Back from the metro operator's track department. They want a ride-on rail vehicle that inspects track, tunnel and power supply in one night pass, where three crews now walk. Their own maintenance people will put it on the track, run it and service it. With their sister lines we expect 20 a year. This is a premium product: lost night shifts cost them more than the purchase.

What it must record: hidden flaws in both rails, rail surface and position, the tunnel's profile, and the conductor rail's position.

What they set:
- Four riders of 80 kg each, and 20 kg of loose kit.
- 15 km/h, for four hours away from any supply. Whatever it uses up must last as long. No exhaust.
- Gradients to 3.5 %. Fully laden, and also if power fails, it stops from full speed within 15 m down that gradient, and it stays put when parked. The crew must be able to push a dead vehicle away.
- 1,435 mm gauge, rails of 43 to 75 kg/m, rail centres 1,506 mm apart. Wheels 1,353 mm back to back. It must pass points, crossings and check rails.
- Track circuits stay live, so it mustn't join the two rails electrically.
- No wider than 2.0 m, handles included.
- It reaches the track by hand with a crew of four. Nobody carries more than 30 kg. Ready in ten minutes, without tools.
- Any coupling between separate units holds a 2 kN pull.
- Rain, spray and brake dust: IP55.

We have our own sheet metal, welding, machining and assembly shops. Regular suppliers cover castings, forgings, extrusions, rubber and plastic moulding, springs, gears, heat treatment, coating, wiring and circuit boards.

---

**What the night shift asks**

I allow 345 kg dry. Four riders, 45 kg of test liquid and 20 kg of kit bring it to 730 kg. On 3.5 % the slope pulls 730 × 9.81 × 0.035 = 251 N. Soft tyres add about 1.5 %, or 107 N. So the drive needs 358 N, and the brakes must beat 251 N with enough left to stop in 15 m.

**Narrow between the wheels**

Hidden flaws call for ultrasonic probes on the rail heads. One choice is a full-width deck with a probe trolley behind; that is one more vehicle to carry. I put the probes between the wheels. Each module's frame reaches from 490 to 805 mm off the centre line, so a deck 1,250 wide would cut 135 mm into it. The chassis is therefore 1,250 wide at its ends and 950 between.

The frame is 60 × 40 × 3 tube in 6061-T6, 9.9 m in all and about 15 kg. Steel would add 28 kg to the heaviest lift. Half of the front seat, about 860 N, at the middle of a side tube that spans 960 mm gives 206 N m and 23 MPa, or 27 MPa at a rivet nut's hole.

These units come off by hand: console, tray, seats, batteries, tanks, probes, mast, drive box, floors and rear module.

**Wheels that don't join the rails**

Steel wheels on insulated hubs would work while clean, but dirt and water can bridge a thin insulating ring. I mould TPU over a 7075 wheel, 6 mm thick on the tread and wrapped round the flange. The seat is knurled, so the tyre is keyed as well as bonded. The rear module's wheels, the guide rollers and the guide shoes are acetal.

Each of the chassis's wheels sits on a 25 mm axle of 42CrMo4 in two 6205 bearings. With 2,500 N on one wheel, half as much again as the average, the lever to the outer bearing is 55 mm and the axle sees about 90 MPa from weight alone. Side force on the flange and fatigue at the grinding relief are to be worked out before release. Both bearings share one bore, turned in one setting.

**Driving and stopping**

The rear wheels drive. Each needs 358 × 0.09 / 2 = 16 N m. A gearless motor would have to give all of that; through a 7:1 planetary gearbox a 1.1 kW motor gives 2.3 N m plus losses, against its rated 3.2. At 15 km/h a 180 mm wheel turns at 442 rpm and the motor at 3,095. It is wound for 3,200, even on nearly empty packs, so that a worn tyre keeps up. The front wheels idle and carry the encoders, so drive slip doesn't spoil the distance.

Spring brakes close without power: 16 N m on each front axle, and 2.5 N m on each motor, times seven. Together that is 67 N m, or 744 N at the rails. A lever at the rear lifts all four by Bowden cables while it is held.

**Staying on the rail head**

The wheel flanges leave at least 8 mm of play each way, too much for a fixed probe. Each probe therefore hangs on a carriage that slides across on two 16 mm shafts, from 16 mm inward to 30 outward. Two springs, each compressed 86 mm at 0.38 N/mm, push its rollers against the gauge face with 65 N. A second pair of rods lets the probe follow the rail vertically.

A roller alone would drop into the gap of a crossing, so acetal shoes stretch the guide to 1,060 mm. They stand back from the gauge face and are meant to break first.

Lifting the probe isn't enough at points, because rollers and shoes hang in the flangeway. One hand lever on each module lifts the probe 48 mm and draws the carriage in 16 mm. The shoes' backs then stand 1,361 apart, 4 mm outside the wheels' backs on each side; drawn in 20 mm, they would be level with them and could strike a check rail. Much less than 16 won't do either: at a rail's rounded corner the flanges leave up to 13 mm of play, and rollers and shoes must still clear the gauge face.

**Where the other sensors look from**

The conductor rail must be seen past seats and wheels, so a wide tray ahead of the console carries two profilers that look outward and 26° down. The vehicle sways on its tyres, so a second sensor beside each finds the running rail as the datum. The tunnel scanner stands on an 80 mm square mast behind the riders. Sleepers 0.6 m apart excite it at 4.17 / 0.6 = 7 Hz; I estimate its first mode at 11 Hz.

Rail cameras on the chassis would move with every rider and add to the chassis lift. They get a low module on four wheels of their own. Its drawbar has a ball joint at each end, 250 mm apart. At 2 kN a 16 mm hitch pin in double shear sees 2,000 / (2 × 201) = 5 MPa. A wire rope with a snap hook at each end is the second coupling.

**Twenty a year**

At this volume I avoid castings and their patterns. Bodywork is laser-cut and folded 5052, beams are sawn tube, and seats are bent steel tube. Only the tyre needs a mould, for 80 a year. Welding moves the frame, so the four corner plates start thick and are milled and drilled afterwards; that sets the width between the wheels. The rear module's wheel pads are treated the same way.

**Power, water and leads**

Two 48 V, 60 Ah packs hold 5,760 Wh. I allow 1,130 W on average for travel and instruments. Two tanks, each 400 × 176 × 320 mm inside, hold 45 litres; 0.09 l/min to each rail uses 43 in four hours. Motors, gearboxes, brakes, batteries, probes, scanners and computers are bought.

The motor leads and the other leads from the rear run in clips under the two centre tubes. Three large connectors part the console and the drive box from the chassis; other modules unplug at their own sockets. The leads over the hitch hang in a bow under the drawbar, so that it can swing.

**Putting it together**

In the shop the frame is welded, machined and coated. Then come the axle cartridges, motors and brakes, wheels and hoods. The modules are wired on the bench.

On site the drive box and floors go on first, then batteries, tanks, seats, probes, console, tray, rear module and mast. There are 36 hand screws, two hitch pins and the safety rope's two snap hooks. The tray follows the console and comes off before it, because the console stands by itself only without the tray. Safety is missed here: if the console's hand screws are loosened first, it tips forward with the tray. A self-closing catch at its rear edge must hold it. The catch's spring, and a release that can be worked while the console is lifted, are to be worked out. The model below doesn't have the catch yet, and that holds up its release. For service, an axle cartridge leaves its hanger as one piece.

**Check against the brief**

- Recording: sensors for all four tasks are in the model. The track department must name the accuracy it needs, which is then to be tested at 15 km/h.
- Riders and kit: two riders on each seat, and kit in the tray's recesses. The side tube's 27 MPa is far below the 115 of 6061-T6 beside a weld. The inner cross tubes bend more and must be worked out too; seats and tray are to be load-tested.
- 15 km/h: met on paper, to be tested. A new tyre takes 3,095 of the motor's 3,200 rpm, and one with 2 mm off its radius 3,095 × 90 / 88 = 3,165. A motor for 3,100 rpm would fall short once the tyre is worn or squeezed by 0.2 mm.
- Four hours: to be tested. On paper the new packs last 5.1 h, and the rear module's own 600 Wh battery 5.2 h at 115 W. Cold or aged, 50 Ah packs would miss it with 3.4 h. At 80 % capacity the module's battery lasts 4.2 h, and the 60 Ah packs 5,760 × 0.8 / 1,130 = 4.1 h. That is only 2 % to spare, so the 1,130 W must be measured before packs are ordered. Water lasts if both tanks are filled to the brim, with about a litre to spare.
- No exhaust: met.
- 3.5 % climb: torque met, 16 N m against 21 rated. Grip behind the water nozzles is to be tested.
- Stop within 15 m: (744 − 251) / 730 = 0.68 m/s² gives 12.8 m, counted from when the brakes have closed. To be tested on wet rails. When the drive lever is let go, the motors brake at 0.6 m/s²: 4.17² / 1.2 = 14.5 m, which leaves only 0.12 s for delays. That ramp must be made steeper.
- Parking: met on torque, 744 N against 251.
- Pushing a dead vehicle: the lever frees the four main brakes, but the rear module's two 1 N m brakes still drag with 2 / 0.045 = 44 N. To be tested.
- Gauge, rails and back-to-back size: met as drawn. The wheels stand 1,353 mm back to back, with at least 8 mm of play each way. Their treads reach 800 mm off the centre line, past a 75 kg/m rail's head at 717.5 + 75 = 793.
- Points and check rails: to be tested. With the probes stowed, the shoes have 4 mm to spare at a check rail, and the rollers 16 − 13 = 3 mm at the gauge face. Worn flanges eat into those 3 mm, so they are to be tried as well. Measuring through a crossing is to be tested too.
- Track circuits: only plastic touches the rails. To be tested with wet tyres, brushes and probes.
- Width: met, 1,762 mm over the rear handles.
- 30 kg each: the chassis is carried without floors, pump and drive box, at an estimated 78 kg, or 20 kg for each of four people. Two people can't carry it. The rear module is an estimated 51 kg for two, and the console, at about 34 kg, takes two as well. All three are to be weighed, and so is a 60 Ah pack, at an estimated 27 kg.
- No tools: met by hand screws, hitch pins, plugs and the safety rope's snap hooks. Ten minutes: to be tested.
- 2 kN coupling: met by the hitch pin, which bends over 42 mm and sees 2,000 × 42 / 4 / 402 = 52 MPa against 190 for soft stainless; the rest of the drawbar hitch is to be proof-loaded. The safety rope hangs in M10 eye bolts, rated for 230 kg, or 2.3 kN; M8 would hold only 140 kg, or 1.4 kN. Its snap hooks are rated for 350 kg. Both plates are wide enough for the eye bolts' 25 mm collars, and the eye bolts sit low enough for their threads to pass under the module's front beam.
- IP55: met by the laptop's rating, to be tested for the rest. An office laptop would miss it, so this one is sealed to IP65, also with its lead plugged in. It costs more, and at 38 mm it needs deep clips.
- Price: not costed.

design.py (build123d, millimetres) builds the pieces and their assembly, and ends with product, the parts list, where each made piece names the folder of its shop programs. Its other words: bodies: what moves as one, the first standing still; joins: how the copies of a body hold; joints: a tree, each at 0 in the pose drawn; stops: copies that meet at the end of a range; loops: pins that close a linkage; couples: gears, screws, belts and cables; rolls: how it runs on the floor; springs: their two ends; cables: drawn only; order: each copy with the way it comes from, and how far; show: about six seconds of the product at work; along: threaded on before the wire is fixed; carries: the load of its use; yearly: how many are made in a year; spec: the ratings, loads, sizes and flows of such a product; drives: what moves each axis; tools: tool points with their payload. Part 1 of 6:

FILE: design.py
"""Ride-on track, tunnel and power inspection robot. X runs across the track, Y rearward, Z up from the tips of the wheel flanges."""
import math

from build123d import *

X, Y, Z = Vector(1, 0, 0), Vector(0, 1, 0), Vector(0, 0, 1)
SIDES = (1, -1)

# Standard parts
PITCH = {3: 0.5, 4: 0.7, 5: 0.8, 6: 1, 8: 1.25, 10: 1.5, 12: 1.75, 16: 2}
CLEAR = {3: 3.4, 4: 4.5, 5: 5.5, 6: 6.6, 8: 9, 10: 11}
CLINCH = {4: (5.4, 7.9, 2), 5: (6.4, 8.7, 2), 6: (8.7, 11, 4)}  # hole, body, height
RIVET_NUT = {6: (9, 13, 15.5, 6.5), 8: (11, 16, 18, 8)}  # hole, head, length, thread
RIVET_HEAD = 1.5
TAPPING_PILOT, TAPPING_CLEAR = 4, 5.5
KNOB_HOLE, LOOSE_M6 = 10, 7.5
PIN_D, PIN_L, PIN_HOLE, PIN_SLOT, PIN_THREAD = 12, 15, 12.3, 16, 18  # module pins: one round hole and one slot
RELIEF = 10  # room for a screw's tip in the tube behind a pad
GROMMET, SMALL_GROMMET, LARGE_GROMMET, PORT, VENT_HOLE = 40, 16, 60, 30, 6
BUTTON_HOLE = 22.3  # IEC 60947-5-1 panel hole
SKIN = 2  # bodywork sheet
EDGE_BREAK = 0.3  # on the cut edges of panels that are too large to tumble
COUPLER_HOLE, COUPLER_NUT = 16.5, (16, 24, 8)  # M12 panel couplers have an M16 x 1.5 body
CONNECTOR, CONNECTOR_CUT, CONNECTOR_PITCH, PLUG_H, PLUG_GLAND = (140, 43, 29), (112, 35), (130, 32), 76, 30  # heavy-duty connector, size 24B
UNIT_THREAD, SOCKET_L = 10, 10  # depth of the M5 holes in bought units; height of their sockets
SIGNAL_SOCKET, COAX_SOCKET, POWER_SOCKET, BATTERY_SOCKET = 12, 20, 28, 36  # M12 for signals and up to 16 A; nine coaxial lines; 60 A; 100 A
SHOULDER = {8: (6, 11, 4.6, 2.6, 13, 5.5), 10: (8, 13, 6.25, 2.8, 16, 7)}  # ISO 7379: thread and its length, neck and its length, head and its height
STAR_KNOB = {6: (32, 21, 12, 10), 8: (40, 26, 14, 13)}  # DIN 6336: star and height, hub and its height
CIRCLIP = (19, 1.3, 1.2, 2.6, 4)  # DIN 471 20 x 1.2: groove and its width; the ring's thickness, width and lugs
EYE_BOLT = (17, 25, 45, 25)  # DIN 580 M10: thread, collar, ring outside and inside
PLUNGER = (12, 1.5, 20, 6, 6)  # index plunger: thread, its pitch and length, pin, travel
CONDUIT_D, CONDUIT_BEND, ADJUSTER = 5, 14, (16, 18)  # Bowden cables and their bends, in diameters; an adjuster's thread and head

# Track: standard gauge, rails of 43 to 75 kg/m
GAUGE, BACK_TO_BACK = 1435, 1353
RAIL_X, RAIL_TOP = 753, 25
GAUGE_FACE = GAUGE / 2 - RAIL_X  # from the middle of the rail

# Chassis
DECK_X, DECK_Y, WAIST_Y = 625, 770, 460
TUBE_W, TUBE_H, TUBE_WALL, TUBE_R = 40, 60, 3, 4
DECK_Z, FLOOR_T = 275, 3
FRAME_TOP = DECK_Z - FLOOR_T
FRAME_Z = FRAME_TOP - TUBE_H / 2
PAD_T = 15
END_Y, INNER_Y, BAY_Y = DECK_Y - TUBE_W / 2, WAIST_Y + TUBE_W / 2, (DECK_Y + WAIST_Y) / 2
SIDE_X, CENTRE_X, TIE_X, TIE_KNOB = 455, 150, 550, 85
WAIST_X = SIDE_X + TUBE_W / 2
FLOOR_WAIST_R = 25
FLOOR_SEAM = 20  # under the front seat and the batteries, where nobody steps
POWER_RISER, SIGNAL_RISER, BATTERY_RISER, PUMP_RISER = (-150, -690), (230, -690), (0, -220), (0, 530)
FLOOR_SLOT = (150, 56, 12)  # the floor lifts off over the loom's plugs
LOOM_D, LOOM_X, LOOM_Z, LOOM_CLIPS = 32, CENTRE_X + 26, FRAME_TOP - TUBE_H - 18, (-100, 160, 420)
FRONT_PORTS = ((-178, PORT), (-107, SMALL_GROMMET))
LIFT_BLOCK, LIFT_BLOCK_X, LIFT_BOLTS = 30, (485, 675), (505, 590)
CRUSH_D = 14  # sleeves in the tubes round the lifting blocks' bolts
GRIP_D, GRIP_L = 25, 100
READER, READER_Y = (340, 160, 40), -340
PROBE_PAD_L = 80

# Brake release at the rear: while its lever is held forward, four Bowden cables lift the brakes
RELEASE_X, RELEASE_AT, RELEASE_T, RELEASE_PIVOT, RELEASE_LEAN = -440, (805, 232), 15, (10, 16), 8.5
RELEASE_ARM, RELEASE_W, RELEASE_CRANK, RELEASE_STOP_R = 300, 20, 40, 50
RELEASE_POST = ((0, 212), (50, 212), (70, 266), (70, 294), (3, 294), (0, 268))  # from the rear tube
CABLE_YOKE, YOKE_SCREW, CABLES_X, CABLE_STOP = (76, 28, 4), 8, (28, 12, -12, -28), (80, 32, 10)
CABLE_STOP_Y, CABLE_Z = END_Y + 5, RELEASE_AT[1] - RELEASE_CRANK
CONDUIT_Z, CLIP_OFFSET, SIDE_CLIP_Y, TIE_CLIP_Y = FRAME_TOP - TUBE_H - 4.5, 12, 180, 33

# Wheel units: along the axle, outward from the side of the chassis
AXLE_Y, WHEEL_D, FLANGE_H = 635, 180, RAIL_TOP
AXLE_Z = RAIL_TOP + WHEEL_D / 2
WHEEL_BACK, WHEEL_FACE, TREAD_FROM = BACK_TO_BACK / 2 - DECK_X, 800 - DECK_X, 84
RIM_D, RIM_BORE, CAP_BORE, HUB_D, HUB, WEB = 168, 158, 160, 44, (95, 130), (120, 130)
# The tyre covers tread and flange, so that no metal meets the rail: radius and depth from the wheel's back of the flange's core
FLANGE_CORE, CORE_BORE, TYRE_BACK, FLANGE_CROWN = ((108, 5), (110, 7.5), (110, 15), (107, 19), (84, 31)), ((96, 5), (79, 24)), ((98, 5), (99, 0)), 0.3
WEB_HOLE, WEB_CIRCLE = 40, 106
CAP_D, CAP_SEAT, CAP_T = 158, 165, 6
HANGER_T, HANGER_W, HANGER_BOSS, HANGER_BORE = 20, 200, 58, 70
HANGER_SEAT, SPIGOT_GAP = 19, 1  # the hanger is spot-faced to this thickness, and the housing's spigot ends short of its back
HANGER_BOLTS = [(s * 70, FRAME_Z - AXLE_Z + k * 15) for s in SIDES for k in SIDES]
HANGER_DOWELS, DOWEL_SEAT = [(s * 42, FRAME_Z - AXLE_Z) for s in SIDES], 7.98
HOOD_SCREWS = [(s * 20, 147) for s in SIDES]
HOOD_OUTLINE, HOOD_TO, HOOD_ARCH, HOOD_TAB = ((120, 10), (120, 55), (50, 130)), 180, 96, (70, 27)
HOOD_PLATE_T = 4
HOUSING_FLANGE, FLANGE_T, HOUSING_CIRCLE, HOUSING_NOSE, HOUSING_L = 108, 16, 90, 66, 90
AXLE_BEARING, BEARINGS_AT = (25, 52, 15), (4, 65)  # 6205-2RS C3, as both rings are pressed
SEAL = (30, 47, 7)
AXLE_D, STUB_D, STUB, AXLE_END, AXLE_COLLAR, AXLE_SPACER_D = 25, 20, (-48, -14), 157, 40, 32
K5 = 0.006  # the middle of the bearing seats' tolerance
AXLE_SEAT, AXLE_RELIEF = AXLE_D + K5, (2, 0.3)  # grinding relief: width, depth
WHEEL_KEY, STUB_KEY = (8, 7, 25, 4, 3.3), (6, 6, 20, 3.5, 2.8)  # DIN 6885: width, height, length, depth in shaft and hub
ADAPTOR_L, ADAPTOR_BORE, ADAPTOR_WAIST, GEARBOX_CIRCLE = 100, 60, 72, 96
COUPLING, COUPLING_SCREWS, CLAMP_Z = (55, -94, -16), (-30, -74), 14
GEARBOX_L, GEARBOX_FLANGE, GEARBOX_SHAFT, RATIO = 95, 10, 40, 7
MOTOR_FRAME, MOTOR_SPIGOT, MOTOR_CIRCLE, MOTOR_SHAFT, MOTOR_L, BRAKE_L = 80, 70, 90, 19, 145, 60
ENCODER_D, ENCODER_L, ENCODER_COLLAR, ENCODER_CIRCLE = 76, 22, 10, 92
WHEEL_BRAKE, WHEEL_BRAKE_CIRCLE, WHEEL_BRAKE_SINK, WHEEL_BRAKE_BOX = (128, 50), 112, 11, (84, 30)  # on the front axles
FRONT_AXLE_START = -FLANGE_T - WHEEL_BRAKE[1] - ENCODER_L - ENCODER_COLLAR
NOZZLE_T, NOZZLE_R, NOZZLE_Y, NOZZLE_BOLT_Y, NOZZLE_BOLT_Z, BRUSH_Z, BRUSH_Y, BRUSH = 5, 8, -503, -483, (229, 255), 100, -462, (70, 50, 50)

# Drive box
BOX_X, BOX_Z, BOX_FLANGE = (-450, 160), 105, 26
BOX_TOP = FRAME_TOP - TUBE_H - SKIN
BOX_RAIL, BOX_RAILS_X, BOX_KNOB = (40, 6), (BOX_X[0] - 16, BOX_X[1] + 16), 75  # it hangs on four hand screws under the floor
BOX_SCREWS, BOX_LID_SCREWS = [(x, s * BOX_KNOB - BAY_Y) for x in BOX_RAILS_X for s in SIDES], [(x, -BAY_Y) for x in BOX_RAILS_X]
BOX_SOCKET_X, BOX_PORT_X, BOX_PORT_Z = -215, 105, 137
BOX_FRONT_SCREWS = [(x, 131) for x, _ in FRONT_PORTS]
DRIVE, DRIVES_AT = (130, 110, 80), ((-365, -690), (-365, -550))
CONTACTOR, CONTACTOR_AT = (130, 120, 90), (-20, -560)
CONVERTER, CONVERTER_AT = (200, 100, 45), (45, -690)

# Console: from the middle of its lower front edge
CONSOLE_D, CONSOLE_H, CREASE, SLOPE_BACK = DECK_Y - WAIST_Y, 723, 560, 68
CONSOLE_LIP, CONSOLE_SILL, CONSOLE_RETURN, FOOT_X, CONSOLE_FOOT_T = 40, 35, 30, 526, 5
SHELF_Z, LID_X, LID_Z, LID_SCREWS = 505, 615, (470, 715), [(x, z) for x in range(-585, 586, 195) for z in (487, 698)]
LID_T, GASKET_T, LID_SPACER = 3, 3, (15, 5.3, 2)  # the spacers let the foam be squeezed by a third
STIFFENER, STIFFENER_T, DOUBLER = ((430, 50), (546, 165)), 10, (32, 226, 5)
RAIL_D, RAIL_WALL, CONSOLE_RAIL = 16, 2, (607, 84, 280, 60)  # grab rails: x, front and rear leg, height
RAIL_R = 40  # their bends
RAIL_HOLE, DOUBLER_Y = RAIL_D + 0.2, 185
LAMP, LAMP_AT = (112, 82, 20), (515, 455)
SCANNER, SCANNER_AT = (120, 110, 110), (-365, 60)
HORN, HORN_AT = (80, 80, 45), (132, 300)  # behind the tray
LAPTOP, LAPTOP_AT, LAPTOP_LEAN = (400, 245, 38), (-270, 195), 19
CLIP_W, CLIP_FOOT, CLIP_HOOK, CLIP_TAB = 120, 40, 16, (4, 12)
PANEL_Y, LEVER_X, STOP_X, BUTTONS_X, KEY_X = 230, 0, 70, (412, 455, 140), 370
COMPUTER, COMPUTER_AT = (240, 170, 70), (-420, 190)
SWITCH, SWITCH_AT = (150, 100, 60), (-185, 210)
FLAW_UNIT, FLAW_UNIT_AT = (280, 180, 90), (430, 200)
RELAY, RELAY_AT = (170, 55, 90), (190, 220)
BOARD, BOARD_AT, BOARD_HOLES, STANDOFF = (130, 90, 1.6), (15, 205), (120, 80), 8
BOARD_PLUGS = {**{name: (-42 + 26 * k, -36) for k, name in enumerate(("supply", "right lamp", "left lamp", "pump"))},
               **{name: (-45 + 18 * k, 37) for k, name in enumerate(("computer", "drives", "lever", "button", "right encoder", "left encoder"))},
               **{name: (50, 1 - 11 * k) for k, name in enumerate(("ultrasonic", "rear module"))}}
FUSES, FUSES_AT = (170, 80, 40), (20, 70)
SHELF_PORTS = [(x, y + DECK_Y) for x, y in (POWER_RISER, SIGNAL_RISER)]
SHELF_COUPLERS = {"left lamp": (575, 45), "right lamp": (-575, 45), "scanner": (-295, 90), "left profiler": (480, 45), "right profiler": (-480, 45),
                  "left rail sensor": (430, 45), "right rail sensor": (-430, 45), "horn": (HORN_AT[0], 45)}
VENT_AT = (132, 90)

# Tray: from the middle of its lower front edge
TRAY_X, TRAY_D, TRAY_H, TRAY_Y, TRAY_Z = 830, 385, 218, -1265, 480
TRAY_TOP_R, TRAY_FOOT_R, TRAY_FLOOR_X = 40, 20, 790
RECESS_X, RECESS_Z, RECESS_Y = (105, 625), 148, (250, 285)
REFLECTOR, REFLECTORS_X, REFLECTOR_Z, REFLECTOR_SCREWS = (145, 50, 4), 652, 32, ((-50, 10), (50, -10))
TRAY_PAD, TRAY_PAD_AT, TRAY_FRONT_SCREWS = (146, 76, 6), (715, 45), [(s * 148, 24) for s in SIDES]
PROFILER, PROFILER_AT, PROFILER_DIP, PROFILER_PLATE_T = (110, 70, 100), (0, 35), 26, 4  # behind the tray; it looks outward and down at the conductor rail
RAIL_SENSOR, RAIL_SENSOR_AT, RAIL_SENSOR_DIP = (70, 50, 100), (-28, -52), 76  # on the profiler's plate; it finds the running rail, from which the conductor rail is measured
PROFILER_PORT = (480, 355)  # in the console's front
TRAY_HANDLE, TRAY_HANDLE_AT, HANDLE = (150, 32, 16), (215, 45), (100, 35, 12)  # pitch, height, bar
HATCH, HATCH_OPENING, HATCH_PITCH, TRAY_HATCH = (260, 170), (210, 130), (240, 150), (660, 100)
TRAY_DRAIN, DRAIN_PITCH = 8, 560
GUSSET_X, GUSSET_T, GUSSET_L, GUSSET_W, GUSSET_HOLES, GUSSET_LINE = 590, 3, 170, 40, (60, 140), 24
STRUT_BLOCK_X, STRUT_BLOCK, STRUT_FOOT, STRUT_HEAD = 485, (55, 110, 40), (-860, 300), (-1130, 460)
STRUT_W, STRUT_T, STRUT_EYE, LUG_T, STRUT_BLOCK_PITCH = 18, 8, 26, 6, 30
STRUT_L = math.dist(STRUT_FOOT, STRUT_HEAD)

# Seats: from the floor under their middle
SEAT_TUBE, SEAT_WALL, SEAT_R, SEAT_D, LEG_Y, NOTCH = 25, 2.5, 50, 320, 105, 7
FRONT_SEAT_Y, FRONT_SEAT, REAR_SEAT = 20, (SIDE_X, 317, -55, 222), (610, 380, -LEG_Y, 375)  # half width, height, arm rail, cushion
ARM_H, ARM_L, RUNG_Z = 218, 255, 180
SEAT_SHEET, PAN_T, SEAT_FOOT_T, FRONT_SEAT_KNOB, PANEL_REAR, PANEL_RETURN = 1.5, 3, 4, 60, 175, 60
CUSHION, CUSHION_PITCH = (420, 330, 50), (300, 200)

# Batteries and couplant
BATTERY, BATTERY_KNOB = (280, 255, 250), 155
TANK_X, TANK, TANK_BASE_T, NECK, NECK_X = 315, (404, 180, 325), 3, (60, 50, 22), -140
NECK_THREAD = 10  # M60 x 2
FILLER_Z, FILLER_L, FILLER_RISE = 225, 170, 45  # a pipe that ends behind the seat, higher than the tank's top
PUMP, PUMP_AT = (140, 100, 90), (0, 655)

# Probe modules: from the middle of the rail, at the floor
PROBE_IN, PROBE_OUT, PROBE_PLATE = WAIST_X + PAD_T - RAIL_X, 52, 10
ROOF_SKIRT, ROOF_HEM, ROOF_EAVE, ROOF_RIDGE, SKIRT_FROM = 187, 230, (190, 250), (70, 365), -23
PROBE_FOOT, PROBE_ARM_Y, ARCH_R, ARCH_Z = 125, 190, 105, 200
PROBE_KNOB, PROBE_PIN, PROBE_EAR = (242, 255), (220, 230), 262
POCKET_X, POCKET_ALONG, ROOF_SCREW_ALONG = (-168, -8), (16, 118), 83
GUIDE_D, GUIDE_SEAT, GUIDE_THREAD, BUSH, STOP_RING = 16, 16.05, 19, (24, 30), (30, 10)  # KH1630 ball bushes
SPRING_GUIDE, SPRING_SEAT = (20, 64.5), (30, 3)  # tube and flange
SHAFT_Y, SHAFT_Z, CENTRING, LIFT = 150, 212, (-16, 30), (-15, 58)
ARCH_SCREW_Z = 160
ARCH_GRIP, ARCH_GRIP_AT = (22, 52, 9), (163, 186)  # a bright pin on one leg of the arch: diameter, length, stud
SLIDE = (110, 30, 108)
SLIDE_TO = PROBE_OUT - PROBE_PLATE - STOP_RING[1] - CENTRING[1]
SLIDE_SCREWS = (SLIDE_TO - SLIDE[0] + 15, SLIDE_TO - 15)
CARRIAGE_TOP, CARRIAGE_T, CARRIAGE_X, CARRIAGE_GAP = 122, 10, (-145, 36), (-106, 100)
ROD_X, ROD_Y, YOKE_Z, YOKE = -125, 50, 337.5, (30, 128, 15)
LIFTER, TONGUE, ARM_SCREWS = (30, 140, 68), (-78, 70), ((-90, 160), (-90, 195))
LIFTER_Z = CARRIAGE_TOP + STOP_RING[1] - LIFT[0]
ARM_T, ARM_OUTLINE = 8, ((-101, 148), (-79, 148), (-79, 183), (-64, 198), (16, 198), (16, 230), (-4, 250), (-65, 250), (-101, 205))
TILT_Z, TILT_PIN, TILT_CLAMP, TILT, TILT_WASHER = 218, 10, -28, 4, (17, 6.4, 3)
TRIM, TRIM_SLOT = (-15, 3), TILT_PIN + 0.05  # the fork is set sideways in a slot, for the rail's cant and wear
BRIDGE, CHEEK_T, CHEEK_SCREW_Y, CHEEK_WINDOWS, CHEEK_WINDOW = (78, 69.8, 30), 15, 11, (140, 164, 188), (42, 16)
CHEEK_STEP, PROBE_KEY = 3, (6, 6, 14, 3.5, 2.8)  # a step squares each cheek to the bridge, and a key sets the transducers' angle
PROBE_D, PROBE_W, PROBE_SHAFT = 160, 60, 20
PROBE_Z = RAIL_TOP + PROBE_D / 2
SPRING_D, SPRING_WIRE, SPRING_COILS, SPRING_FREE = 26, 1.8, 17, 225
CENTRING_SPRING_L = SLIDE_TO - SLIDE[0] - PROBE_IN - PROBE_PLATE - 2 * SPRING_SEAT[1]
LIFT_SPRING_L = YOKE_Z - LIFTER_Z - LIFTER[2] - SPRING_SEAT[1]
ROLLER_Y, ROLLER_Z, ROLLER_FLANGE, ROLLER_X = 200, 55, 96, (-47, GAUGE_FACE + 3.5, 27)  # back, root of the coned flange, end
ROLLER_BEVEL = (4, 4.5)  # on the flange's rim: radial, axial
ROLLER_D = 48  # it clears the top of the rail; only the flange bears, on the gauge face
ROLLER_FORK, FORK_W, FORK_T, FORK_SCREWS = (-50, 30), 50, 3, (-25, 10)
ROLLER_BEARING, SPINDLE_D, ROLLER_SPACER = (10, 26, 8), 13, (14, 11, 3.7)  # 6000-2RS
# An insulating shoe ahead of and behind the rollers bridges the gap of a crossing. It falls back from the gauge face by more than the chassis can yaw,
# and its tip by more than the carriage moves outward in the gap. Stowed, its back is 4 mm outward of the backs of the wheels, clear of check rails
SHOE_FACE = ((2, 255), (6, 400), (18, 530))  # set-back and place along the rail
SHOE_BACK = BACK_TO_BACK / 2 - RAIL_X - CENTRING[0] + 4
SHOE_Z, SHOE_ROOT, SHOE_BLADE, SHOE_WINDOW = (7, RAIL_TOP - 1), 345, 425, (52, 28, 14)  # window for the nuts: length, height, wall above
SHOE_AT, SHOE_SCREW_PITCH, SHOE_DOWEL_PITCH, SHOE_DOWEL_DEPTH = (-48, 300), 24, 70, 16
# The stow lever draws the carriage in and the probe up by a slotted link, goes past centre, and is latched there. Its angles count from outward, through up
STOW_AT, STOW_T, STOW_ARM, STOW_CRANK, STOW_SWING = (-238, 345), 15, (170, 20, 145), (62, 24, 240), 125  # arm and crank: length, width, angle at rest
STOW_HUB, STOW_PIVOT, STOW_BLOCK, STOW_SCREWS_Z = 28, (10, 20), (49, 19.8, 290, 400), (300, 328)  # block: length, thickness, bottom, top
STOW_NOTCH, STOW_SLOT_TO, BALL_KNOB = (-17, 18, 250), -148, (32, 14, 16)  # notch: two sides, bottom; knob: ball, its middle, its stud
SECTOR_R, SECTOR_FROM, LATCH_R, LATCH_HOLE, LATCH_SHIM = 50, -67, 40, 6.5, (18, 12, 0.5)  # the plunger rides on the lever's sector until its hole comes round
LINK, LINK_SLOT, LINK_AT, LINK_PIN, LINK_WASHER, LINK_NOSE = (176, 20, 6), 86, (-158, 203), (8, 10), (16, 8.4, 1.6), 14
LINK_SWING = (-28, 23)  # what lever, carriage and leg allow it
STOW_PATH = ((30, 0, 0), *[(lever, CENTRING[0], leg) for lever, leg in ((46, 5), (60, 21), (80, 39), (100, 48), (STOW_SWING, 48))])  # lever, carriage, leg

# Mast and tunnel head
MAST, MAST_Z, MAST_FOOT_T, MAST_KNOB, MAST_PIN, MAST_COUPLERS = 80, 230, 10, (80, 300), (65, 230), {"mast": 255, "mast supply": 345}
MAST_FOOT = ((100, FRAME_TOP - TUBE_H), (100, 320), (52, 380))
STAY_W, STAY_H, STAY_KNOB, STAY_SLOT, SEAT_LUG_T = 200, 40, (70, 21), 16, 8  # two more hand screws stay the mast to the rear seat
HEAD_Y, HEAD_Z, HEAD_D, HEAD_OUTLINE, HEAD_BASE_T = 825, 1130, 240, ((190, 0), (190, 120), (100, 192)), 4
MAST_Y = DECK_Y + PAD_T + MAST_FOOT_T + MAST / 2
HEAD_PORT_Y, HEAD_SWITCH_AT = 24, (0, 140)
HEAD_CAMERA, LENS_D, HEAD_CAMERA_Z, DRUM = (90, 50, 50), 32, 62, (145, 190, 76)  # drum: diameter, length, height of its axis

# Hitch
HITCH_Z, HITCH_REACH, HITCH_SWING, CLEVIS_TIP = 135, 50, 15, 72
CLEVIS_W, CLEVIS_GAP, CLEVIS_T, CLEVIS_BOLT, BOSS_D = 64, 51, 5, 18, 20
HITCH_PIN, PIN_CROSS_HOLE, CLIP_WIRE = 70, 64, 3.2
ROD_END, ROD_END_L, ROD_END_SHOWN, DRAWBAR_D, TOW_T = (16, 21, 15, 42, 28.6), 66, 42, 26, 15  # bore, ball and eye width, eye, ball
ROPE_AT = (-48, 178)  # eye bolts of the safety rope; their threads pass under the module's front beam

# Rear measuring module: from the front of its front beam
TRAILER_Y, BEAM_X, BEAM_W, BEAM_H = 1150, 780, 150, 50
BEAMS = ((75, 185), (595, 145))  # middle and underside of the front and the rear beam
POD_X, POD_Z, POD_CAP_T, PLUG_T, PLUG_SCREW = 632, 105, 3, 10, 45
REAR_POD_X, REAR_POD_W, REAR_POD_Z, REAR_POD_SCREWS = (640, 840), 196, 70, ((700, -50), (700, 50), (755, -50), (755, 50))
POD_PORTS, POD_PORT_Z, POD_HANDLE_X, POD_HANDLE_Z, LUG_X, LUG = (750, 795), 105, 812, 120, 650, (48, 52, 22)
SMALL_D, SMALL_BEARING, SMALL_BEARINGS_AT = 90, (20, 42, 12), (4, 48)  # 6004-2RS C3, from the inner face of the bracket
SMALL_X = [DECK_X + x for x in (WHEEL_BACK, TREAD_FROM, WHEEL_FACE)]  # flange and tread lie where those of the running wheels do
SMALL_Z = RAIL_TOP + SMALL_D / 2
BRACKET_X, BRACKET_T, BRACKET_W, BRACKET_FOOT, BRACKET_BOSS, BRACKET_BORE = 637, 36, 80, (140, 12), (54, 60), 37
BRACKET_BOLTS, WHEEL_PAD, WHEEL_PAD_NOTCH = [(x, s * 58) for x in (9, 27) for s in SIDES], (88, 140, 15), 84
SMALL_COLLAR, SMALL_SEAT_END, SMALL_AXLE_END, SMALL_PLAY, SMALL_RECESS, SMALL_SINK = (26, 64), 128, 132, 0.2, 58, 32
SMALL_BRAKE, SMALL_BRAKE_SCREW, BRAKE_STUB, BRAKE_KEY, BRAKE_KEY_Z = (56, 33), 33, (8, -18), (2, 2, 8, 1.2, 1), -9  # on the module's front axles
CAMERA, CAMERA_AT, CAMERA_TILT, CAMERA_PITCH, CAMERA_PLATE = (70, 50, 140), (520, 118), 28, 40, (90, 4, 80, 205)
CASE_X, CASE_Y, CASE_TOP, CASE_R, CASE_BASE_T, CASE_FLANGE = 275, (160, 510), 285, 30, 3, 30
CASE_Z = BEAMS[0][1] + CASE_BASE_T
CASE_MID = sum(CASE_Y) / 2
SPINE_X = CASE_X + 18
CASE_SCREWS = [(s * SPINE_X, CASE_MID + k * 110) for s in SIDES for k in SIDES]
SMALL_BATTERY, SMALL_BATTERY_AT, SMALL_COMPUTER_AT = (215, 170, 90), (-135, 400), (120, 400)
IMU, IMU_AT, CASE_PORT = (60, 60, 35), (-210, 205), (0, 215)
CASE_COUPLERS, CASE_KEY_AT = {"link": (185, 190), "trigger": (230, 190), "brakes": (140, 190), "charger": (-100, 215)}, (100, 215)

# What shows to the rear, on the chassis and on the rear module
TAIL_LAMP, TAIL_LAMP_FOOT, TAIL_LAMP_SCREW = (76, 36, 20), (110, 4), 46
TAIL_LAMP_X, MODULE_LAMP_X, REAR_REFLECTOR_X, POD_REFLECTOR_AT = 365, 520, 215, (738, 160)


# ---------------------------------------------------------------- features that many pieces share

def at(point, way=Z, across=None):
    """A place whose z points along way."""
    return Plane(Vector(point), z_dir=way, x_dir=across).location


def circle_points(d, count, start=0):
    return [polar(d / 2, start + 360 * k / count) for k in range(count)]


def polar(r, angle, middle=(0, 0)):
    return middle[0] + r * math.cos(math.radians(angle)), middle[1] + r * math.sin(math.radians(angle))


def grid(pitch, middle=(0, 0)):
    return [(middle[0] + i * pitch[0] / 2, middle[1] + k * pitch[1] / 2) for i in SIDES for k in SIDES]


def both_sides(half):
    """A symmetric line from its right half."""
    return [*half, *[(-a, b) for a, b in reversed(half)]]


def unit_pitch(size):
    return size[0] - 20


def unit_feet(size, middle=(0, 0)):
    """The two tapped holes under a bought unit."""
    return [(middle[0] + s * unit_pitch(size) / 2, middle[1]) for s in SIDES]


def block(x0, x1, y0, y1, z0, z1, mode=Mode.ADD):
    with Locations(((x0 + x1) / 2, (y0 + y1) / 2, (z0 + z1) / 2)):
        Box(abs(x1 - x0), abs(y1 - y0), abs(z1 - z0), mode=mode)


def bosses(points, d, way, length, mode=Mode.ADD):
    with Locations(*[at(p, way) for p in points]):
        Cylinder(d / 2, length, align=(Align.CENTER, Align.CENTER, Align.MIN), mode=mode)


def holes(points, d, way, depth):
    if points:
        bosses(points, d, way, depth, Mode.SUBTRACT)


def tapped(points, m, way, depth):
    """Blind threads, with the core drilled three pitches further."""
    holes(points, m, way, depth)
    holes(points, m - PITCH[m], way, depth + 3 * PITCH[m])


def reamed(points, d, way, depth):
    """Blind holes, with the drill's point beyond the reamer's end."""
    core = d - 0.25
    holes(points, d, way, depth)
    holes(points, core, way, depth + 0.5)
    with Locations(*[at(Vector(p) + way * (depth + 0.5), way) for p in points]):
        Cone(core / 2, 0.2, 0.3 * (core - 0.4), align=(Align.CENTER, Align.CENTER, Align.MIN), mode=Mode.SUBTRACT)


def outline(points, radius=0):
    """A polygon; radius is one for all corners, or one for each."""
    radii = radius if isinstance(radius, (list, tuple)) else [radius] * len(points)
    turn = sum(a[0] * b[1] - b[0] * a[1] for a, b in zip(points, [*points[1:], points[0]]))
    with BuildSketch() as face:
        Polygon(*(points if turn > 0 else points[::-1]), align=None)
        for r in sorted(set(radii) - {0}):
            fillet([face.vertices().sort_by_distance((*p, 0))[0] for p, q in zip(points, radii) if q == r], r)
    return face.sketch


def rounded(w, h, radius, middle=(0, 0)):
    return outline([(middle[0] + i * w / 2, middle[1] + k * h / 2) for i, k in ((1, 1), (-1, 1), (-1, -1), (1, -1))], radius)


def slot(length, width):
    with BuildSketch() as face:
        SlotOverall(length, width)
    return face.sketch


def inset(points, t):
    """The line that runs t to the left of the given one."""
    runs = [(Vector(b) - Vector(a)).normalized() for a, b in zip(points, points[1:])]
    left = [Vector(-r.Y, r.X) for r in runs]
    mitres = [left[0], *[(p + q) / (1 + p.dot(q)) for p, q in zip(left, left[1:])], left[-1]]
    return [(p[0] + t * m.X, p[1] + t * m.Y) for p, m in zip(points, mitres)]


def folded(points, t, inner=None):
    """Section of a folded sheet that lies to the left of the line; the inner bend radius is t unless given."""
    inner = inner or [t] * (len(points) - 2)
    leftward = [(Vector(b) - Vector(a)).cross(Vector(c) - Vector(b)).Z > 0 for a, b, c in zip(points, points[1:], points[2:])]
    near = [0, *[r + t * left for r, left in zip(inner, leftward)], 0]
    far = [0, *[r + t * (not left) for r, left in zip(inner, leftward)], 0]
    return outline([*points, *inset(points, t)[::-1]], near + far[::-1])


def prism(sketch, axis, start, end, mode=Mode.ADD):
    """Extrudes along an axis; the sketch is drawn in (y, z), (x, z) or (x, y)."""
    plane, way = {"X": (Plane.YZ, X), "Y": (Plane.XZ, Y), "Z": (Plane.XY, Z)}[axis]
    extrude(Pos(way * start) * (plane * sketch), amount=abs(end - start), dir=way * math.copysign(1, end - start), mode=mode)


def steps(start, *lands):
    """A turned line from lands (diameter, end)."""
    ends = [start, *[z for _, z in lands]]
    return [p for (d, z1), z0 in zip(lands, ends) for p in ((d / 2, z0), (d / 2, z1))]


def turned(outside, inside=None, edge=0.5):
    """Half section about Z, from the outer and the inner line as z rises; outer corners get a lead-in chamfer."""
    ring = [*outside, *(inside or [(0, outside[0][1]), (0, outside[-1][1])])[::-1]]
    points = []
    for a, b, c in zip([ring[-1], *ring], ring, [*ring[1:], ring[0]]):
        before, after = Vector(b) - Vector(a), Vector(c) - Vector(b)
        if edge and b[0] and before.normalized().cross(after.normalized()).Z > 0.99 and min(before.length, after.length) > 2.5 * edge:
            points += [tuple(Vector(b) - before.normalized() * edge)[:2], tuple(Vector(b) + after.normalized() * edge)[:2]]
        else:
            points.append(b)
    return Plane.XZ * outline(points)


def box_tube(length, w, h):
    """Along X, about its middle."""
    for wall, mode in ((0, Mode.ADD), (TUBE_WALL, Mode.SUBTRACT)):
        prism(rounded(w - 2 * wall, h - 2 * wall, TUBE_R - wall), "X", -length / 2, length / 2, mode)


def bent_tube(points, radius, d, wall=0):
    """A round tube or rod along a line with bends."""
    with BuildPart() as tube:
        with BuildLine() as path:
            FilletPolyline(*points, radius=radius)
        with BuildSketch(Plane(points[0], z_dir=Vector(points[1]) - Vector(points[0]))):
            Circle(d / 2)
            if wall:
                Circle(d / 2 - wall, mode=Mode.SUBTRACT)
        sweep(path=path.line)
    return tube.part


def mirrored(part):
    with BuildPart() as other:
        add(part)
        mirror(about=Plane.YZ, mode=Mode.REPLACE)
    return other.part


def hatch_opening(middle, y):
    """A service opening with holes for four clinch nuts, in a sheet that starts at y."""
    prism(rounded(*HATCH_OPENING, 10, middle), "Y", y, y + SKIN, Mode.SUBTRACT)
    holes([(x, y, z) for x, z in grid(HATCH_PITCH, middle)], CLINCH[5][0], Y, SKIN)


# ---------------------------------------------------------------- chassis

DECK_NUTS = [*[(s * TIE_X, y + k * TIE_KNOB) for s in SIDES for y in (-BAY_Y, BAY_Y) for k in SIDES], *[(s * TIE_X, -BAY_Y) for s in SIDES],
             *[(s * SIDE_X, FRONT_SEAT_Y + k * FRONT_SEAT_KNOB) for s in SIDES for k in SIDES],
             *[(s * CENTRE_X, FRONT_SEAT_Y + k * BATTERY_KNOB) for s in SIDES for k in SIDES],
             *[(s * TANK_X, y) for s in SIDES for y in (INNER_Y, END_Y)]]
UNDER_NUTS = [(s * CENTRE_X, READER_Y) for s in SIDES]


def frame_tube(length, along):
    """A chassis tube with the holes that fall on it; along gives a floor point's place on the tube, or None."""
    on = lambda points, z: [(along(*p), 0, z) for p in points if along(*p) is not None]
    box_tube(length, TUBE_W, TUBE_H)
    holes(on(DECK_NUTS, TUBE_H / 2), RIVET_NUT[8][0], -Z, TUBE_WALL)
    holes(on(UNDER_NUTS, -TUBE_H / 2), RIVET_NUT[6][0], Z, TUBE_WALL)


def cross_tube(y_tube):
    frame_tube(2 * (DECK_X - PAD_T), lambda x, y: x if y == y_tube else None)
    if abs(y_tube) == END_Y:
        holes([(s * x, -TUBE_W / 2, 0) for s in SIDES for x in LIFT_BOLTS], CRUSH_D, Y, TUBE_W)


def make_front_tube():
    with BuildPart() as tube:
        cross_tube(-END_Y)
        for x, d in FRONT_PORTS:
            holes([(x, -TUBE_W / 2, 0)], d, Y, TUBE_WALL)
    return tube.part


def make_front_inner_tube():
    with BuildPart() as tube:
        cross_tube(-INNER_Y)
        holes([(s * TIE_X, 0, -TUBE_H / 2) for s in SIDES], VENT_HOLE, Z, TUBE_WALL)  # vents and drains
    return tube.part


def make_rear_inner_tube():
    with BuildPart() as tube:
        cross_tube(INNER_Y)
    return tube.part


def lamp_screws(x):
    return [s * x + k * TAIL_LAMP_SCREW for s in SIDES for k in SIDES]


def make_rear_tube():
    with BuildPart() as tube:
        cross_tube(END_Y)
        holes([(s * MAST_PIN[0], TUBE_W / 2, MAST_PIN[1] - FRAME_Z) for s in SIDES], RELIEF, -Y, TUBE_WALL)
        holes([(x, TUBE_W / 2, 0) for x in lamp_screws(TAIL_LAMP_X)], TAPPING_PILOT, -Y, TUBE_WALL)
    return tube.part


def make_side_tube():
    with BuildPart() as tube:
        frame_tube(2 * WAIST_Y, lambda x, y: y if x == SIDE_X else None)
        holes([(s * y, -TUBE_W / 2, z - FRAME_Z) for s in SIDES for y, z in (PROBE_KNOB, PROBE_PIN)], RELIEF, Y, TUBE_W)
        holes([(s * SIDE_CLIP_Y, 0, -TUBE_H / 2) for s in SIDES], TAPPING_PILOT, Z, TUBE_WALL)
    return tube.part


def make_centre_tube():
    with BuildPart() as tube:
        frame_tube(2 * WAIST_Y, lambda x, y: y if x == CENTRE_X else None)
        holes([(y, 0, -TUBE_H / 2) for y in LOOM_CLIPS], TAPPING_PILOT, Z, TUBE_WALL)
    return tube.part


def make_tie_tube():
    with BuildPart() as tube:
        frame_tube(CONSOLE_D - 2 * TUBE_W, lambda x, y: y + BAY_Y if x == TIE_X and y < 0 else None)
    return tube.part


def make_centre_tie():
    """Keeps the mast from twisting the rear tube."""
    with BuildPart() as tube:
        box_tube(CONSOLE_D - 2 * TUBE_W, TUBE_W, TUBE_H)
        holes([(s * TIE_CLIP_Y, 0, -TUBE_H / 2) for s in SIDES], TAPPING_PILOT, Z, TUBE_WALL)
    return tube.part


def make_crush_sleeve():
    with BuildPart() as tube:
        bosses([(0, 0)], CRUSH_D, Z, TUBE_W)
        holes([(0, 0)], CLEAR[8], Z, TUBE_W)
    return tube.part


def make_corner_plate():
    """Closes two cross tubes and carries a hanger. X points to the end of the vehicle, from the axle; the outer face, toward Z, is milled after welding."""
    with BuildPart() as plate:
        block(WAIST_Y - AXLE_Y, DECK_Y - AXLE_Y, -TUBE_H / 2, TUBE_H / 2, -PAD_T / 2, PAD_T / 2)
        for points, d in ((HANGER_BOLTS, 10), (HANGER_DOWELS, DOWEL_SEAT)):
            holes([(x, y + AXLE_Z - FRAME_Z, PAD_T / 2) for x, y in points], d, -Z, PAD_T)
        holes([(-NOZZLE_BOLT_Y - AXLE_Y, z - FRAME_Z, PAD_T / 2) for z in NOZZLE_BOLT_Z], 6, -Z, PAD_T)
    return plate.part


PROBE_PAD_Y = (PROBE_KNOB[0] + PROBE_PIN[0]) / 2


def make_probe_pad():
    with BuildPart() as pad:
        Box(PROBE_PAD_L, TUBE_H, PAD_T)
        holes([(y - PROBE_PAD_Y, z - FRAME_Z, PAD_T / 2) for y, z in (PROBE_KNOB, PROBE_PIN)], 8, -Z, PAD_T)
    return pad.part


def make_rear_pad():
    half = [(CLEVIS_W / 2 + 22, HITCH_Z - 30), (CLEVIS_W / 2 + 38, MAST_FOOT[0][1]), *MAST_FOOT]
    with BuildPart() as pad:
        prism(outline(both_sides(half), 8), "Y", 0, PAD_T)
        holes([(s * x, PAD_T, z) for s in SIDES for x, z in (MAST_KNOB, MAST_PIN, (CLEVIS_BOLT, HITCH_Z))], 8, -Y, PAD_T)
        holes([(ROPE_AT[0], PAD_T, ROPE_AT[1])], 10, -Y, PAD_T)
    return pad.part


def floor_panel(half):
    """It is located by the heads of the rivet nuts and clamped by the modules, and lifts off when the chassis is carried."""
    radii = [FLOOR_WAIST_R if (x, abs(y)) == (WAIST_X, WAIST_Y) else 3 for x, y in half]
    prism(outline(both_sides(half), radii + radii[::-1]), "Z", 0, FLOOR_T)
    holes([(x, y) for x, y in DECK_NUTS if half[0][1] < y < half[-1][1]], RIVET_NUT[8][1] + 3, Z, FLOOR_T)


def make_front_floor():
    with BuildPart() as floor:
        floor_panel([(DECK_X, -DECK_Y), (DECK_X, -WAIST_Y), (WAIST_X, -WAIST_Y), (WAIST_X, FLOOR_SEAM - 0.5)])
        holes([BATTERY_RISER], LARGE_GROMMET, Z, FLOOR_T)
        for riser in (POWER_RISER, SIGNAL_RISER):
            prism(rounded(*FLOOR_SLOT, riser), "Z", 0, FLOOR_T, Mode.SUBTRACT)
    return floor.part


PUMP_FEET = [(PUMP_AT[0], PUMP_AT[1] + x) for x, _ in unit_feet(PUMP)]


def make_rear_floor():
    with BuildPart() as floor:
        floor_panel([(WAIST_X, FLOOR_SEAM + 0.5), (WAIST_X, WAIST_Y), (DECK_X, WAIST_Y), (DECK_X, DECK_Y)])
        holes([PUMP_RISER], GROMMET, Z, FLOOR_T)
        holes(PUMP_FEET, CLEAR[5], Z, FLOOR_T)
    return floor.part


def make_lifting_block():
    with BuildPart() as bar:
        block(0, LIFT_BLOCK_X[1] - LIFT_BLOCK_X[0], -LIFT_BLOCK / 2, LIFT_BLOCK / 2, -LIFT_BLOCK / 2, LIFT_BLOCK / 2)
        holes([(x - LIFT_BLOCK_X[0], -LIFT_BLOCK / 2, 0) for x in LIFT_BOLTS], CLEAR[8], Y, LIFT_BLOCK)
        tapped([(LIFT_BLOCK_X[1] - LIFT_BLOCK_X[0], 0, 0)], 12, -X, 26)
    return bar.part


def make_locating_pin():
    with BuildPart() as pin:
        revolve(turned([*steps(-PIN_THREAD, (8, -2), (6, 0), (PIN_D, PIN_L - 5)), (PIN_D / 2 - 2, PIN_L)]), Axis.Z)
        holes([(-PIN_D / 2, 0, 6)], 4, X, PIN_D)  # for a tommy bar
    return pin.part


def make_left_nozzle_bracket():
    """From the corner plate to the rail, behind the front wheel."""
    t, x0, x1 = NOZZLE_T, RAIL_X - DECK_X - BRUSH[0] / 2 - 3, RAIL_X - DECK_X + BRUSH[0] / 2 + 3
    low, high, bend = NOZZLE_BOLT_Z[0] - 12, NOZZLE_BOLT_Z[1] + 12, t + NOZZLE_R
    with BuildPart() as bracket:
        prism(outline([(bend, high), (bend, low), (30, low), (x0, BRUSH_Z + 25), (x0, BRUSH_Z + bend), (x1, BRUSH_Z + bend), (x1, BRUSH_Z + 25), (x1 - 25, BRUSH_Z + 35), (30, high)]), "Y", 0, t)
        prism(folded([(0, NOZZLE_BOLT_Y - NOZZLE_Y + 22), (0, 0), (bend + t, 0)], t, [NOZZLE_R]), "Z", low, high)
        prism(folded([(0, BRUSH_Z + bend + t), (0, BRUSH_Z), (BRUSH_Y - NOZZLE_Y + BRUSH[1] / 2, BRUSH_Z)], t, [NOZZLE_R]), "X", x0, x1)
        holes([(0, NOZZLE_BOLT_Y - NOZZLE_Y, z) for z in NOZZLE_BOLT_Z], CLEAR[6], X, t)
        middle = (RAIL_X - DECK_X, BRUSH_Y - NOZZLE_Y)
        holes([(*p, BRUSH_Z) for p in unit_feet(BRUSH, middle)], CLEAR[5], Z, t)
        holes([(*middle, BRUSH_Z)], 18, Z, t)
    return bracket.part


def make_right_nozzle_bracket():
    return mirrored(make_left_nozzle_bracket())


BOX_UNITS = [*[(DRIVE, p) for p in DRIVES_AT], (CONTACTOR, CONTACTOR_AT), (CONVERTER, CONVERTER_AT)]
BOX_SOCKET_SCREWS = grid(CONNECTOR_PITCH, (BOX_SOCKET_X, BOX_PORT_Z))


def make_drive_box():
    (x0, x1), bend = BOX_X, 2 * SKIN
    with BuildPart() as box:
        prism(folded([(x0 - BOX_FLANGE, BOX_TOP - SKIN), (x0, BOX_TOP - SKIN), (x0, BOX_Z), (x1, BOX_Z), (x1, BOX_TOP - SKIN), (x1 + BOX_FLANGE, BOX_TOP - SKIN)], SKIN), "Y", -DECK_Y + bend, -WAIST_Y - bend)
        prism(folded([(-DECK_Y, BOX_TOP), (-DECK_Y, BOX_Z), (-WAIST_Y, BOX_Z), (-WAIST_Y, BOX_TOP)], SKIN), "X", x0 + bend, x1 - bend)
        holes([(*p, BOX_TOP) for p in BOX_SCREWS], CLINCH[6][0], -Z, SKIN)
        holes([(*p, BOX_TOP) for p in BOX_LID_SCREWS], CLINCH[5][0], -Z, SKIN)
        holes([(*p, BOX_Z) for size, middle in BOX_UNITS for p in unit_feet(size, middle)], CLEAR[5], Z, SKIN)
        holes([(BOX_PORT_X, -WAIST_Y, BOX_PORT_Z)], GROMMET, -Y, SKIN)
        prism(rounded(*CONNECTOR_CUT, 2, (BOX_SOCKET_X, BOX_PORT_Z)), "Y", -WAIST_Y - SKIN, -WAIST_Y, Mode.SUBTRACT)
        holes([(x, -WAIST_Y, z) for x, z in BOX_SOCKET_SCREWS], CLINCH[4][0], -Y, SKIN)
        holes([(x, -DECK_Y, z) for x, z in BOX_FRONT_SCREWS], CLINCH[5][0], Y, SKIN)
    return box.part


def make_drive_box_lid():
    with BuildPart() as lid:
        prism(rounded(BOX_X[1] - BOX_X[0] + 2 * BOX_FLANGE, CONSOLE_D, 3, (sum(BOX_X) / 2, -BAY_Y)), "Z", 0, SKIN)
        holes(BOX_SCREWS, LOOSE_M6, Z, SKIN)
        holes(BOX_LID_SCREWS, CLEAR[5], Z, SKIN)
        holes([POWER_RISER], GROMMET, Z, SKIN)
    return lid.part


def make_box_rail():
    w, t = BOX_RAIL
    with BuildPart() as rail:
        Box(CONSOLE_D - 2 * TUBE_W, w, t, align=(Align.CENTER, Align.CENTER, Align.MIN))
        holes([(s * BOX_KNOB, 0) for s in SIDES], LOOSE_M6, Z, t)
        holes([(0, 0)], 12, Z, t)  # for the head of the lid's screw
    return rail.part


RELEASE_POST_X = RELEASE_X - RELEASE_PIVOT[1] / 2
RELEASE_STOPS = [polar(RELEASE_W / 2 + 4, 90 - s * (RELEASE_LEAN + 90), polar(RELEASE_STOP_R, 90 - s * RELEASE_LEAN, RELEASE_AT)) for s in SIDES]


def make_release_post():
    """From the rear tube; it carries the release lever and its two stops."""
    with BuildPart() as post:
        prism(outline(RELEASE_POST, [0, 8, 8, 6, 3, 0]), "X", -RELEASE_T, 0)
        for points, d in (([RELEASE_AT], SHOULDER[RELEASE_PIVOT[0]][0]), (RELEASE_STOPS, DOWEL_SEAT)):
            holes([(0, y - DECK_Y, z) for y, z in points], d, -X, RELEASE_T)
    return post.part

def make_release_lever():
    """About its pivot, with its arm along X."""
    with BuildPart() as lever:
        with BuildSketch():
            Circle(STOW_HUB / 2)
            add(outline([(x, s * RELEASE_W / 2) for x, s in ((RELEASE_ARM, -1), (RELEASE_ARM, 1), *[(-RELEASE_CRANK - CABLE_YOKE[1] / 2, s) for s in SIDES])]))
        extrude(amount=RELEASE_T)
        holes([(0, 0)], RELEASE_PIVOT[0] + 0.1, Z, RELEASE_T)
        tapped([(RELEASE_ARM, 0, RELEASE_T / 2)], 8, -X, BALL_KNOB[2] + 2)
        tapped([(s * YOKE_SCREW - RELEASE_CRANK, -RELEASE_W / 2, RELEASE_T / 2) for s in SIDES], 5, Y, 10)
    return lever.part


def make_cable_yoke():
    """Pulls the four wires by their nipples."""
    w, h, t = CABLE_YOKE
    with BuildPart() as yoke:
        prism(rounded(w, h, 4), "Z", 0, t)
        holes([(0, s * YOKE_SCREW) for s in SIDES], CLEAR[5], Z, t)
        holes([(x, 0) for x in CABLES_X], 4, Z, t)
    return yoke.part


def make_cable_stop():
    """From the middle of its upper front edge."""
    w, h, t = CABLE_STOP
    with BuildPart() as stop:
        block(-w / 2, w / 2, 0, t, -h, 0)
        holes([(x, 0, CABLE_Z - FRAME_TOP + TUBE_H) for x in CABLES_X], 6, Y, t)
    return stop.part


# ---------------------------------------------------------------- wheel units: Z along the axle, Y up

HOUSING_SCREWS = circle_points(HOUSING_CIRCLE, 4, 45)
GEARBOX_SCREWS = circle_points(GEARBOX_CIRCLE, 4)
MOTOR_SCREWS = circle_points(MOTOR_CIRCLE, 4, 45)
ENCODER_SCREWS = circle_points(ENCODER_CIRCLE, 2)
WHEEL_BRAKE_SCREWS = circle_points(WHEEL_BRAKE_CIRCLE, 3, 90)
WHEEL_KEY_Z, STUB_KEY_Z = sum(HUB) / 2, sum(STUB) / 2 - 2


def make_hanger():
    top, shoulder = FRAME_TOP - AXLE_Z, FRAME_TOP - TUBE_H - AXLE_Z
    with BuildPart() as hanger:
        with BuildSketch():
            Circle(HANGER_BOSS)
            add(outline(both_sides([(HANGER_BOSS, 0), (HANGER_BOSS, shoulder - 42), (HANGER_W / 2, shoulder), (HANGER_W / 2, top)]), [0, 30, 10, 5, 5, 10, 30, 0]))
            Circle(HANGER_BORE / 2, mode=Mode.SUBTRACT)
        extrude(amount=HANGER_T)
        holes([(0, 0, HANGER_SEAT)], HOUSING_FLANGE + 2, Z, HANGER_T - HANGER_SEAT)
        holes(HOUSING_SCREWS, CLEAR[8], Z, HANGER_T)
        holes(HANGER_DOWELS, 8, Z, HANGER_T)
        holes(HOOD_SCREWS, 6, Z, HANGER_T)
        with Locations(*[(*p, HANGER_T) for p in HANGER_BOLTS]):
            CounterBoreHole(CLEAR[10] / 2, 9, 10.5)
    return hanger.part


def make_bearing_housing():
    with BuildPart() as housing:
        revolve(turned(steps(SPIGOT_GAP, (HANGER_BORE - 0.04, HANGER_SEAT), (HOUSING_FLANGE, HANGER_T + FLANGE_T), (HOUSING_NOSE, HOUSING_L)),
                       steps(SPIGOT_GAP, (AXLE_BEARING[1] - 0.02, BEARINGS_AT[1] + AXLE_BEARING[2]), (SEAL[1], HOUSING_L))), Axis.Z)
        holes([(*p, HANGER_SEAT) for p in HOUSING_SCREWS], CLEAR[8], Z, HANGER_T + FLANGE_T - HANGER_SEAT)
    return housing.part


SPIGOT = (AXLE_BEARING[1] - 0.1, BEARINGS_AT[0] - 0.3)  # keeps the inner bearing in, with end play
SPIGOT_BORE = 45


def make_bearing_cap():
    with BuildPart() as cap:
        revolve(turned(steps(-FLANGE_T, (WHEEL_BRAKE[0], 0), SPIGOT), steps(-FLANGE_T, (SPIGOT_BORE, SPIGOT[1]))), Axis.Z)
        holes(HOUSING_SCREWS, 8, -Z, FLANGE_T)
        holes(WHEEL_BRAKE_SCREWS, 6, -Z, FLANGE_T)
    return cap.part


def make_motor_adaptor():
    with BuildPart() as adaptor:
        revolve(turned(steps(-ADAPTOR_L, (HOUSING_FLANGE, -ADAPTOR_L + FLANGE_T), (ADAPTOR_WAIST, -FLANGE_T), (HOUSING_FLANGE, 0), SPIGOT),
                       steps(-ADAPTOR_L, (ADAPTOR_BORE, -10), (SPIGOT_BORE, SPIGOT[1])), edge=0), Axis.Z)
        holes(HOUSING_SCREWS, 8, -Z, FLANGE_T)
        holes([(*p, -ADAPTOR_L) for p in GEARBOX_SCREWS], 6, Z, FLANGE_T)
        holes([(0, 0, z) for z in COUPLING_SCREWS], 10, -Y, ADAPTOR_WAIST / 2)  # for the coupling's set screws, and as drains
    return adaptor.part


def keyway(key, shaft_d, z):
    """A P9 seat, which grips its key."""
    extrude(at((0, shaft_d / 2 - key[3], z), Y, Z) * slot(key[2], key[0] - 0.02), amount=key[1], dir=Y, mode=Mode.SUBTRACT)


def live_axle(start):
    seat_end, (relief, depth) = BEARINGS_AT[1] + AXLE_BEARING[2], AXLE_RELIEF
    with BuildPart() as axle:
        revolve(turned(steps(start, (STUB_D, STUB[1]), (AXLE_D, BEARINGS_AT[0] + 1), (AXLE_SEAT, seat_end - relief), (AXLE_D - 2 * depth, seat_end),
                             (SEAL[0], HUB[0] - 4), (AXLE_COLLAR, HUB[0]), (AXLE_D - 0.02, HUB[1] - 4), (17.5, HUB[1] - 0.5), (STUB_D, AXLE_END))), Axis.Z)
        keyway(WHEEL_KEY, AXLE_D, WHEEL_KEY_Z - 2)
        keyway(STUB_KEY, STUB_D, STUB_KEY_Z)
        tapped([(0, 0, AXLE_END)], 6, -Z, 14)
    return axle.part


def make_axle():
    return live_axle(STUB[0])


def make_front_axle():
    """It reaches through the brake into the encoder."""
    return live_axle(FRONT_AXLE_START)


def sleeve(outside, bore, length):
    with BuildPart() as part:
        revolve(turned(steps(0, (outside, length)), steps(0, (bore, length)), 0.3), Axis.Z)
    return part.part


def make_axle_spacer():
    return sleeve(AXLE_SPACER_D, AXLE_D + 0.2, BEARINGS_AT[1] - BEARINGS_AT[0] - AXLE_BEARING[2])


def rail_flange(d, back, crown=0):
    """The flange of a rail wheel whose tread is d across, from its back to its root; a moulded one is crowned for draft."""
    tip = d / 2 + FLANGE_H
    land = [(tip - crown, back + 5), *[(tip, back + 11)] * (crown > 0), (tip - crown, back + 17)]
    return [(tip - 4, back), *land, (tip - 5, back + 23), (d / 2 + 2, back + TREAD_FROM - WHEEL_BACK)]


def from_wheel_back(points):
    return [(r, WHEEL_BACK + z) for r, z in points]


TYRE_SEAT = [*from_wheel_back(FLANGE_CORE), (RIM_D / 2, WHEEL_FACE)]


def make_wheel():
    """The tyre's seat is knurled, so that the tyre is keyed to it as well as bonded."""
    inside = [*from_wheel_back(CORE_BORE), (RIM_BORE / 2, HUB[0]), *steps(HUB[0], (AXLE_D, HUB[1]), (CAP_BORE, WHEEL_FACE))]
    with BuildPart() as wheel:
        revolve(turned(TYRE_SEAT, inside, edge=0), Axis.Z)
        revolve(turned(steps(HUB[0], (RIM_BORE, WEB[0])), steps(HUB[0], (HUB_D, WEB[0])), edge=0), Axis.Z, mode=Mode.SUBTRACT)
        holes([(*p, WEB[0]) for p in circle_points(WEB_CIRCLE, 6)], WEB_HOLE, Z, WEB[1] - WEB[0])
        block(-WHEEL_KEY[0] / 2, WHEEL_KEY[0] / 2, 0, AXLE_D / 2 + WHEEL_KEY[4], *HUB, Mode.SUBTRACT)
    return wheel.part


def make_tyre():
    """The tread is coned 1 in 40 about the middle of the rail."""
    tread = lambda z: (WHEEL_D / 2 - (z + DECK_X - RAIL_X) / 40, z)
    with BuildPart() as tyre:
        outside = [*rail_flange(WHEEL_D, WHEEL_BACK, FLANGE_CROWN), tread(TREAD_FROM + 2), tread(WHEEL_FACE)]
        revolve(turned(outside, [*from_wheel_back(TYRE_BACK[::-1]), *TYRE_SEAT], edge=0), Axis.Z)
    return tyre.part


def make_wheel_cap():
    with BuildPart() as cap:
        revolve(turned(steps(AXLE_END, (24, CAP_SEAT), (CAP_D, CAP_SEAT + CAP_T)), steps(AXLE_END, (CLEAR[6], CAP_SEAT + CAP_T - 4), (12, CAP_SEAT + CAP_T))), Axis.Z)
    return cap.part


def make_hood():
    with BuildPart() as hood:
        prism(folded(both_sides(HOOD_OUTLINE), SKIN), "Z", HANGER_T + HOOD_PLATE_T, HOOD_TO - SKIN)
    return hood.part


def make_hood_plate():
    """Carries the hood: it is screwed to the hanger at the top, and leans on it below."""
    (tab_w, tab_h), top = HOOD_TAB, HOOD_OUTLINE[-1][1]
    radii = [0, 2 * SKIN, 2 * SKIN, 0, 6]
    with BuildPart() as plate:
        with BuildSketch():
            add(outline(both_sides([*HOOD_OUTLINE, (tab_w / 2, top), (tab_w / 2, top + tab_h)]), radii + radii[::-1]))
            Circle(HOUSING_FLANGE / 2 + 2, mode=Mode.SUBTRACT)
        extrude(amount=HOOD_PLATE_T)
        holes(HOOD_SCREWS, CLEAR[6], Z, HOOD_PLATE_T)
    return plate.part


def make_hood_cheek():
    with BuildPart() as cheek:
        with BuildSketch():
            add(outline(both_sides(HOOD_OUTLINE), [0, *[2 * SKIN] * 4, 0]))
            Circle(HOOD_ARCH, mode=Mode.SUBTRACT)
        extrude(amount=SKIN)
    return cheek.part


# ---------------------------------------------------------------- console

CONSOLE_LINE = [(CONSOLE_D, CONSOLE_H - CONSOLE_LIP), (CONSOLE_D, CONSOLE_H), (SLOPE_BACK, CONSOLE_H), (0, CREASE), (0, 0), (CONSOLE_SILL, 0)]
CONSOLE_IN = DECK_X - SKIN
FRONT_UNITS = [*[(LAMP, (s * LAMP_AT[0], LAMP_AT[1])) for s in SIDES], (SCANNER, SCANNER_AT), (HORN, HORN_AT)]
SHELF_UNITS = [(COMPUTER, COMPUTER_AT), (SWITCH, SWITCH_AT), (FLAW_UNIT, FLAW_UNIT_AT), (RELAY, RELAY_AT), (FUSES, FUSES_AT)]
GUSSET_SCREWS = [(s * (GUSSET_X - GUSSET_LINE), TRAY_Z - DECK_Z - z) for s in SIDES for z in GUSSET_HOLES]
STRUT_BLOCK_SCREWS = [(s * (STRUT_BLOCK_X - STRUT_BLOCK[0] / 2) + k * STRUT_BLOCK_PITCH / 2, STRUT_FOOT[1] - DECK_Z) for s in SIDES for k in SIDES]
CLIP_NUTS = grid((LAPTOP[0] + 2 * (CLIP_FOOT - 12), CLIP_W - 40), LAPTOP_AT)
LAPTOP_PORT = (LAPTOP_AT[0] - LAPTOP[0] / 2 - 90, LAPTOP_AT[1] + 85)
CONNECTOR_SCREWS = [p for port in SHELF_PORTS for p in grid(CONNECTOR_PITCH, port)]
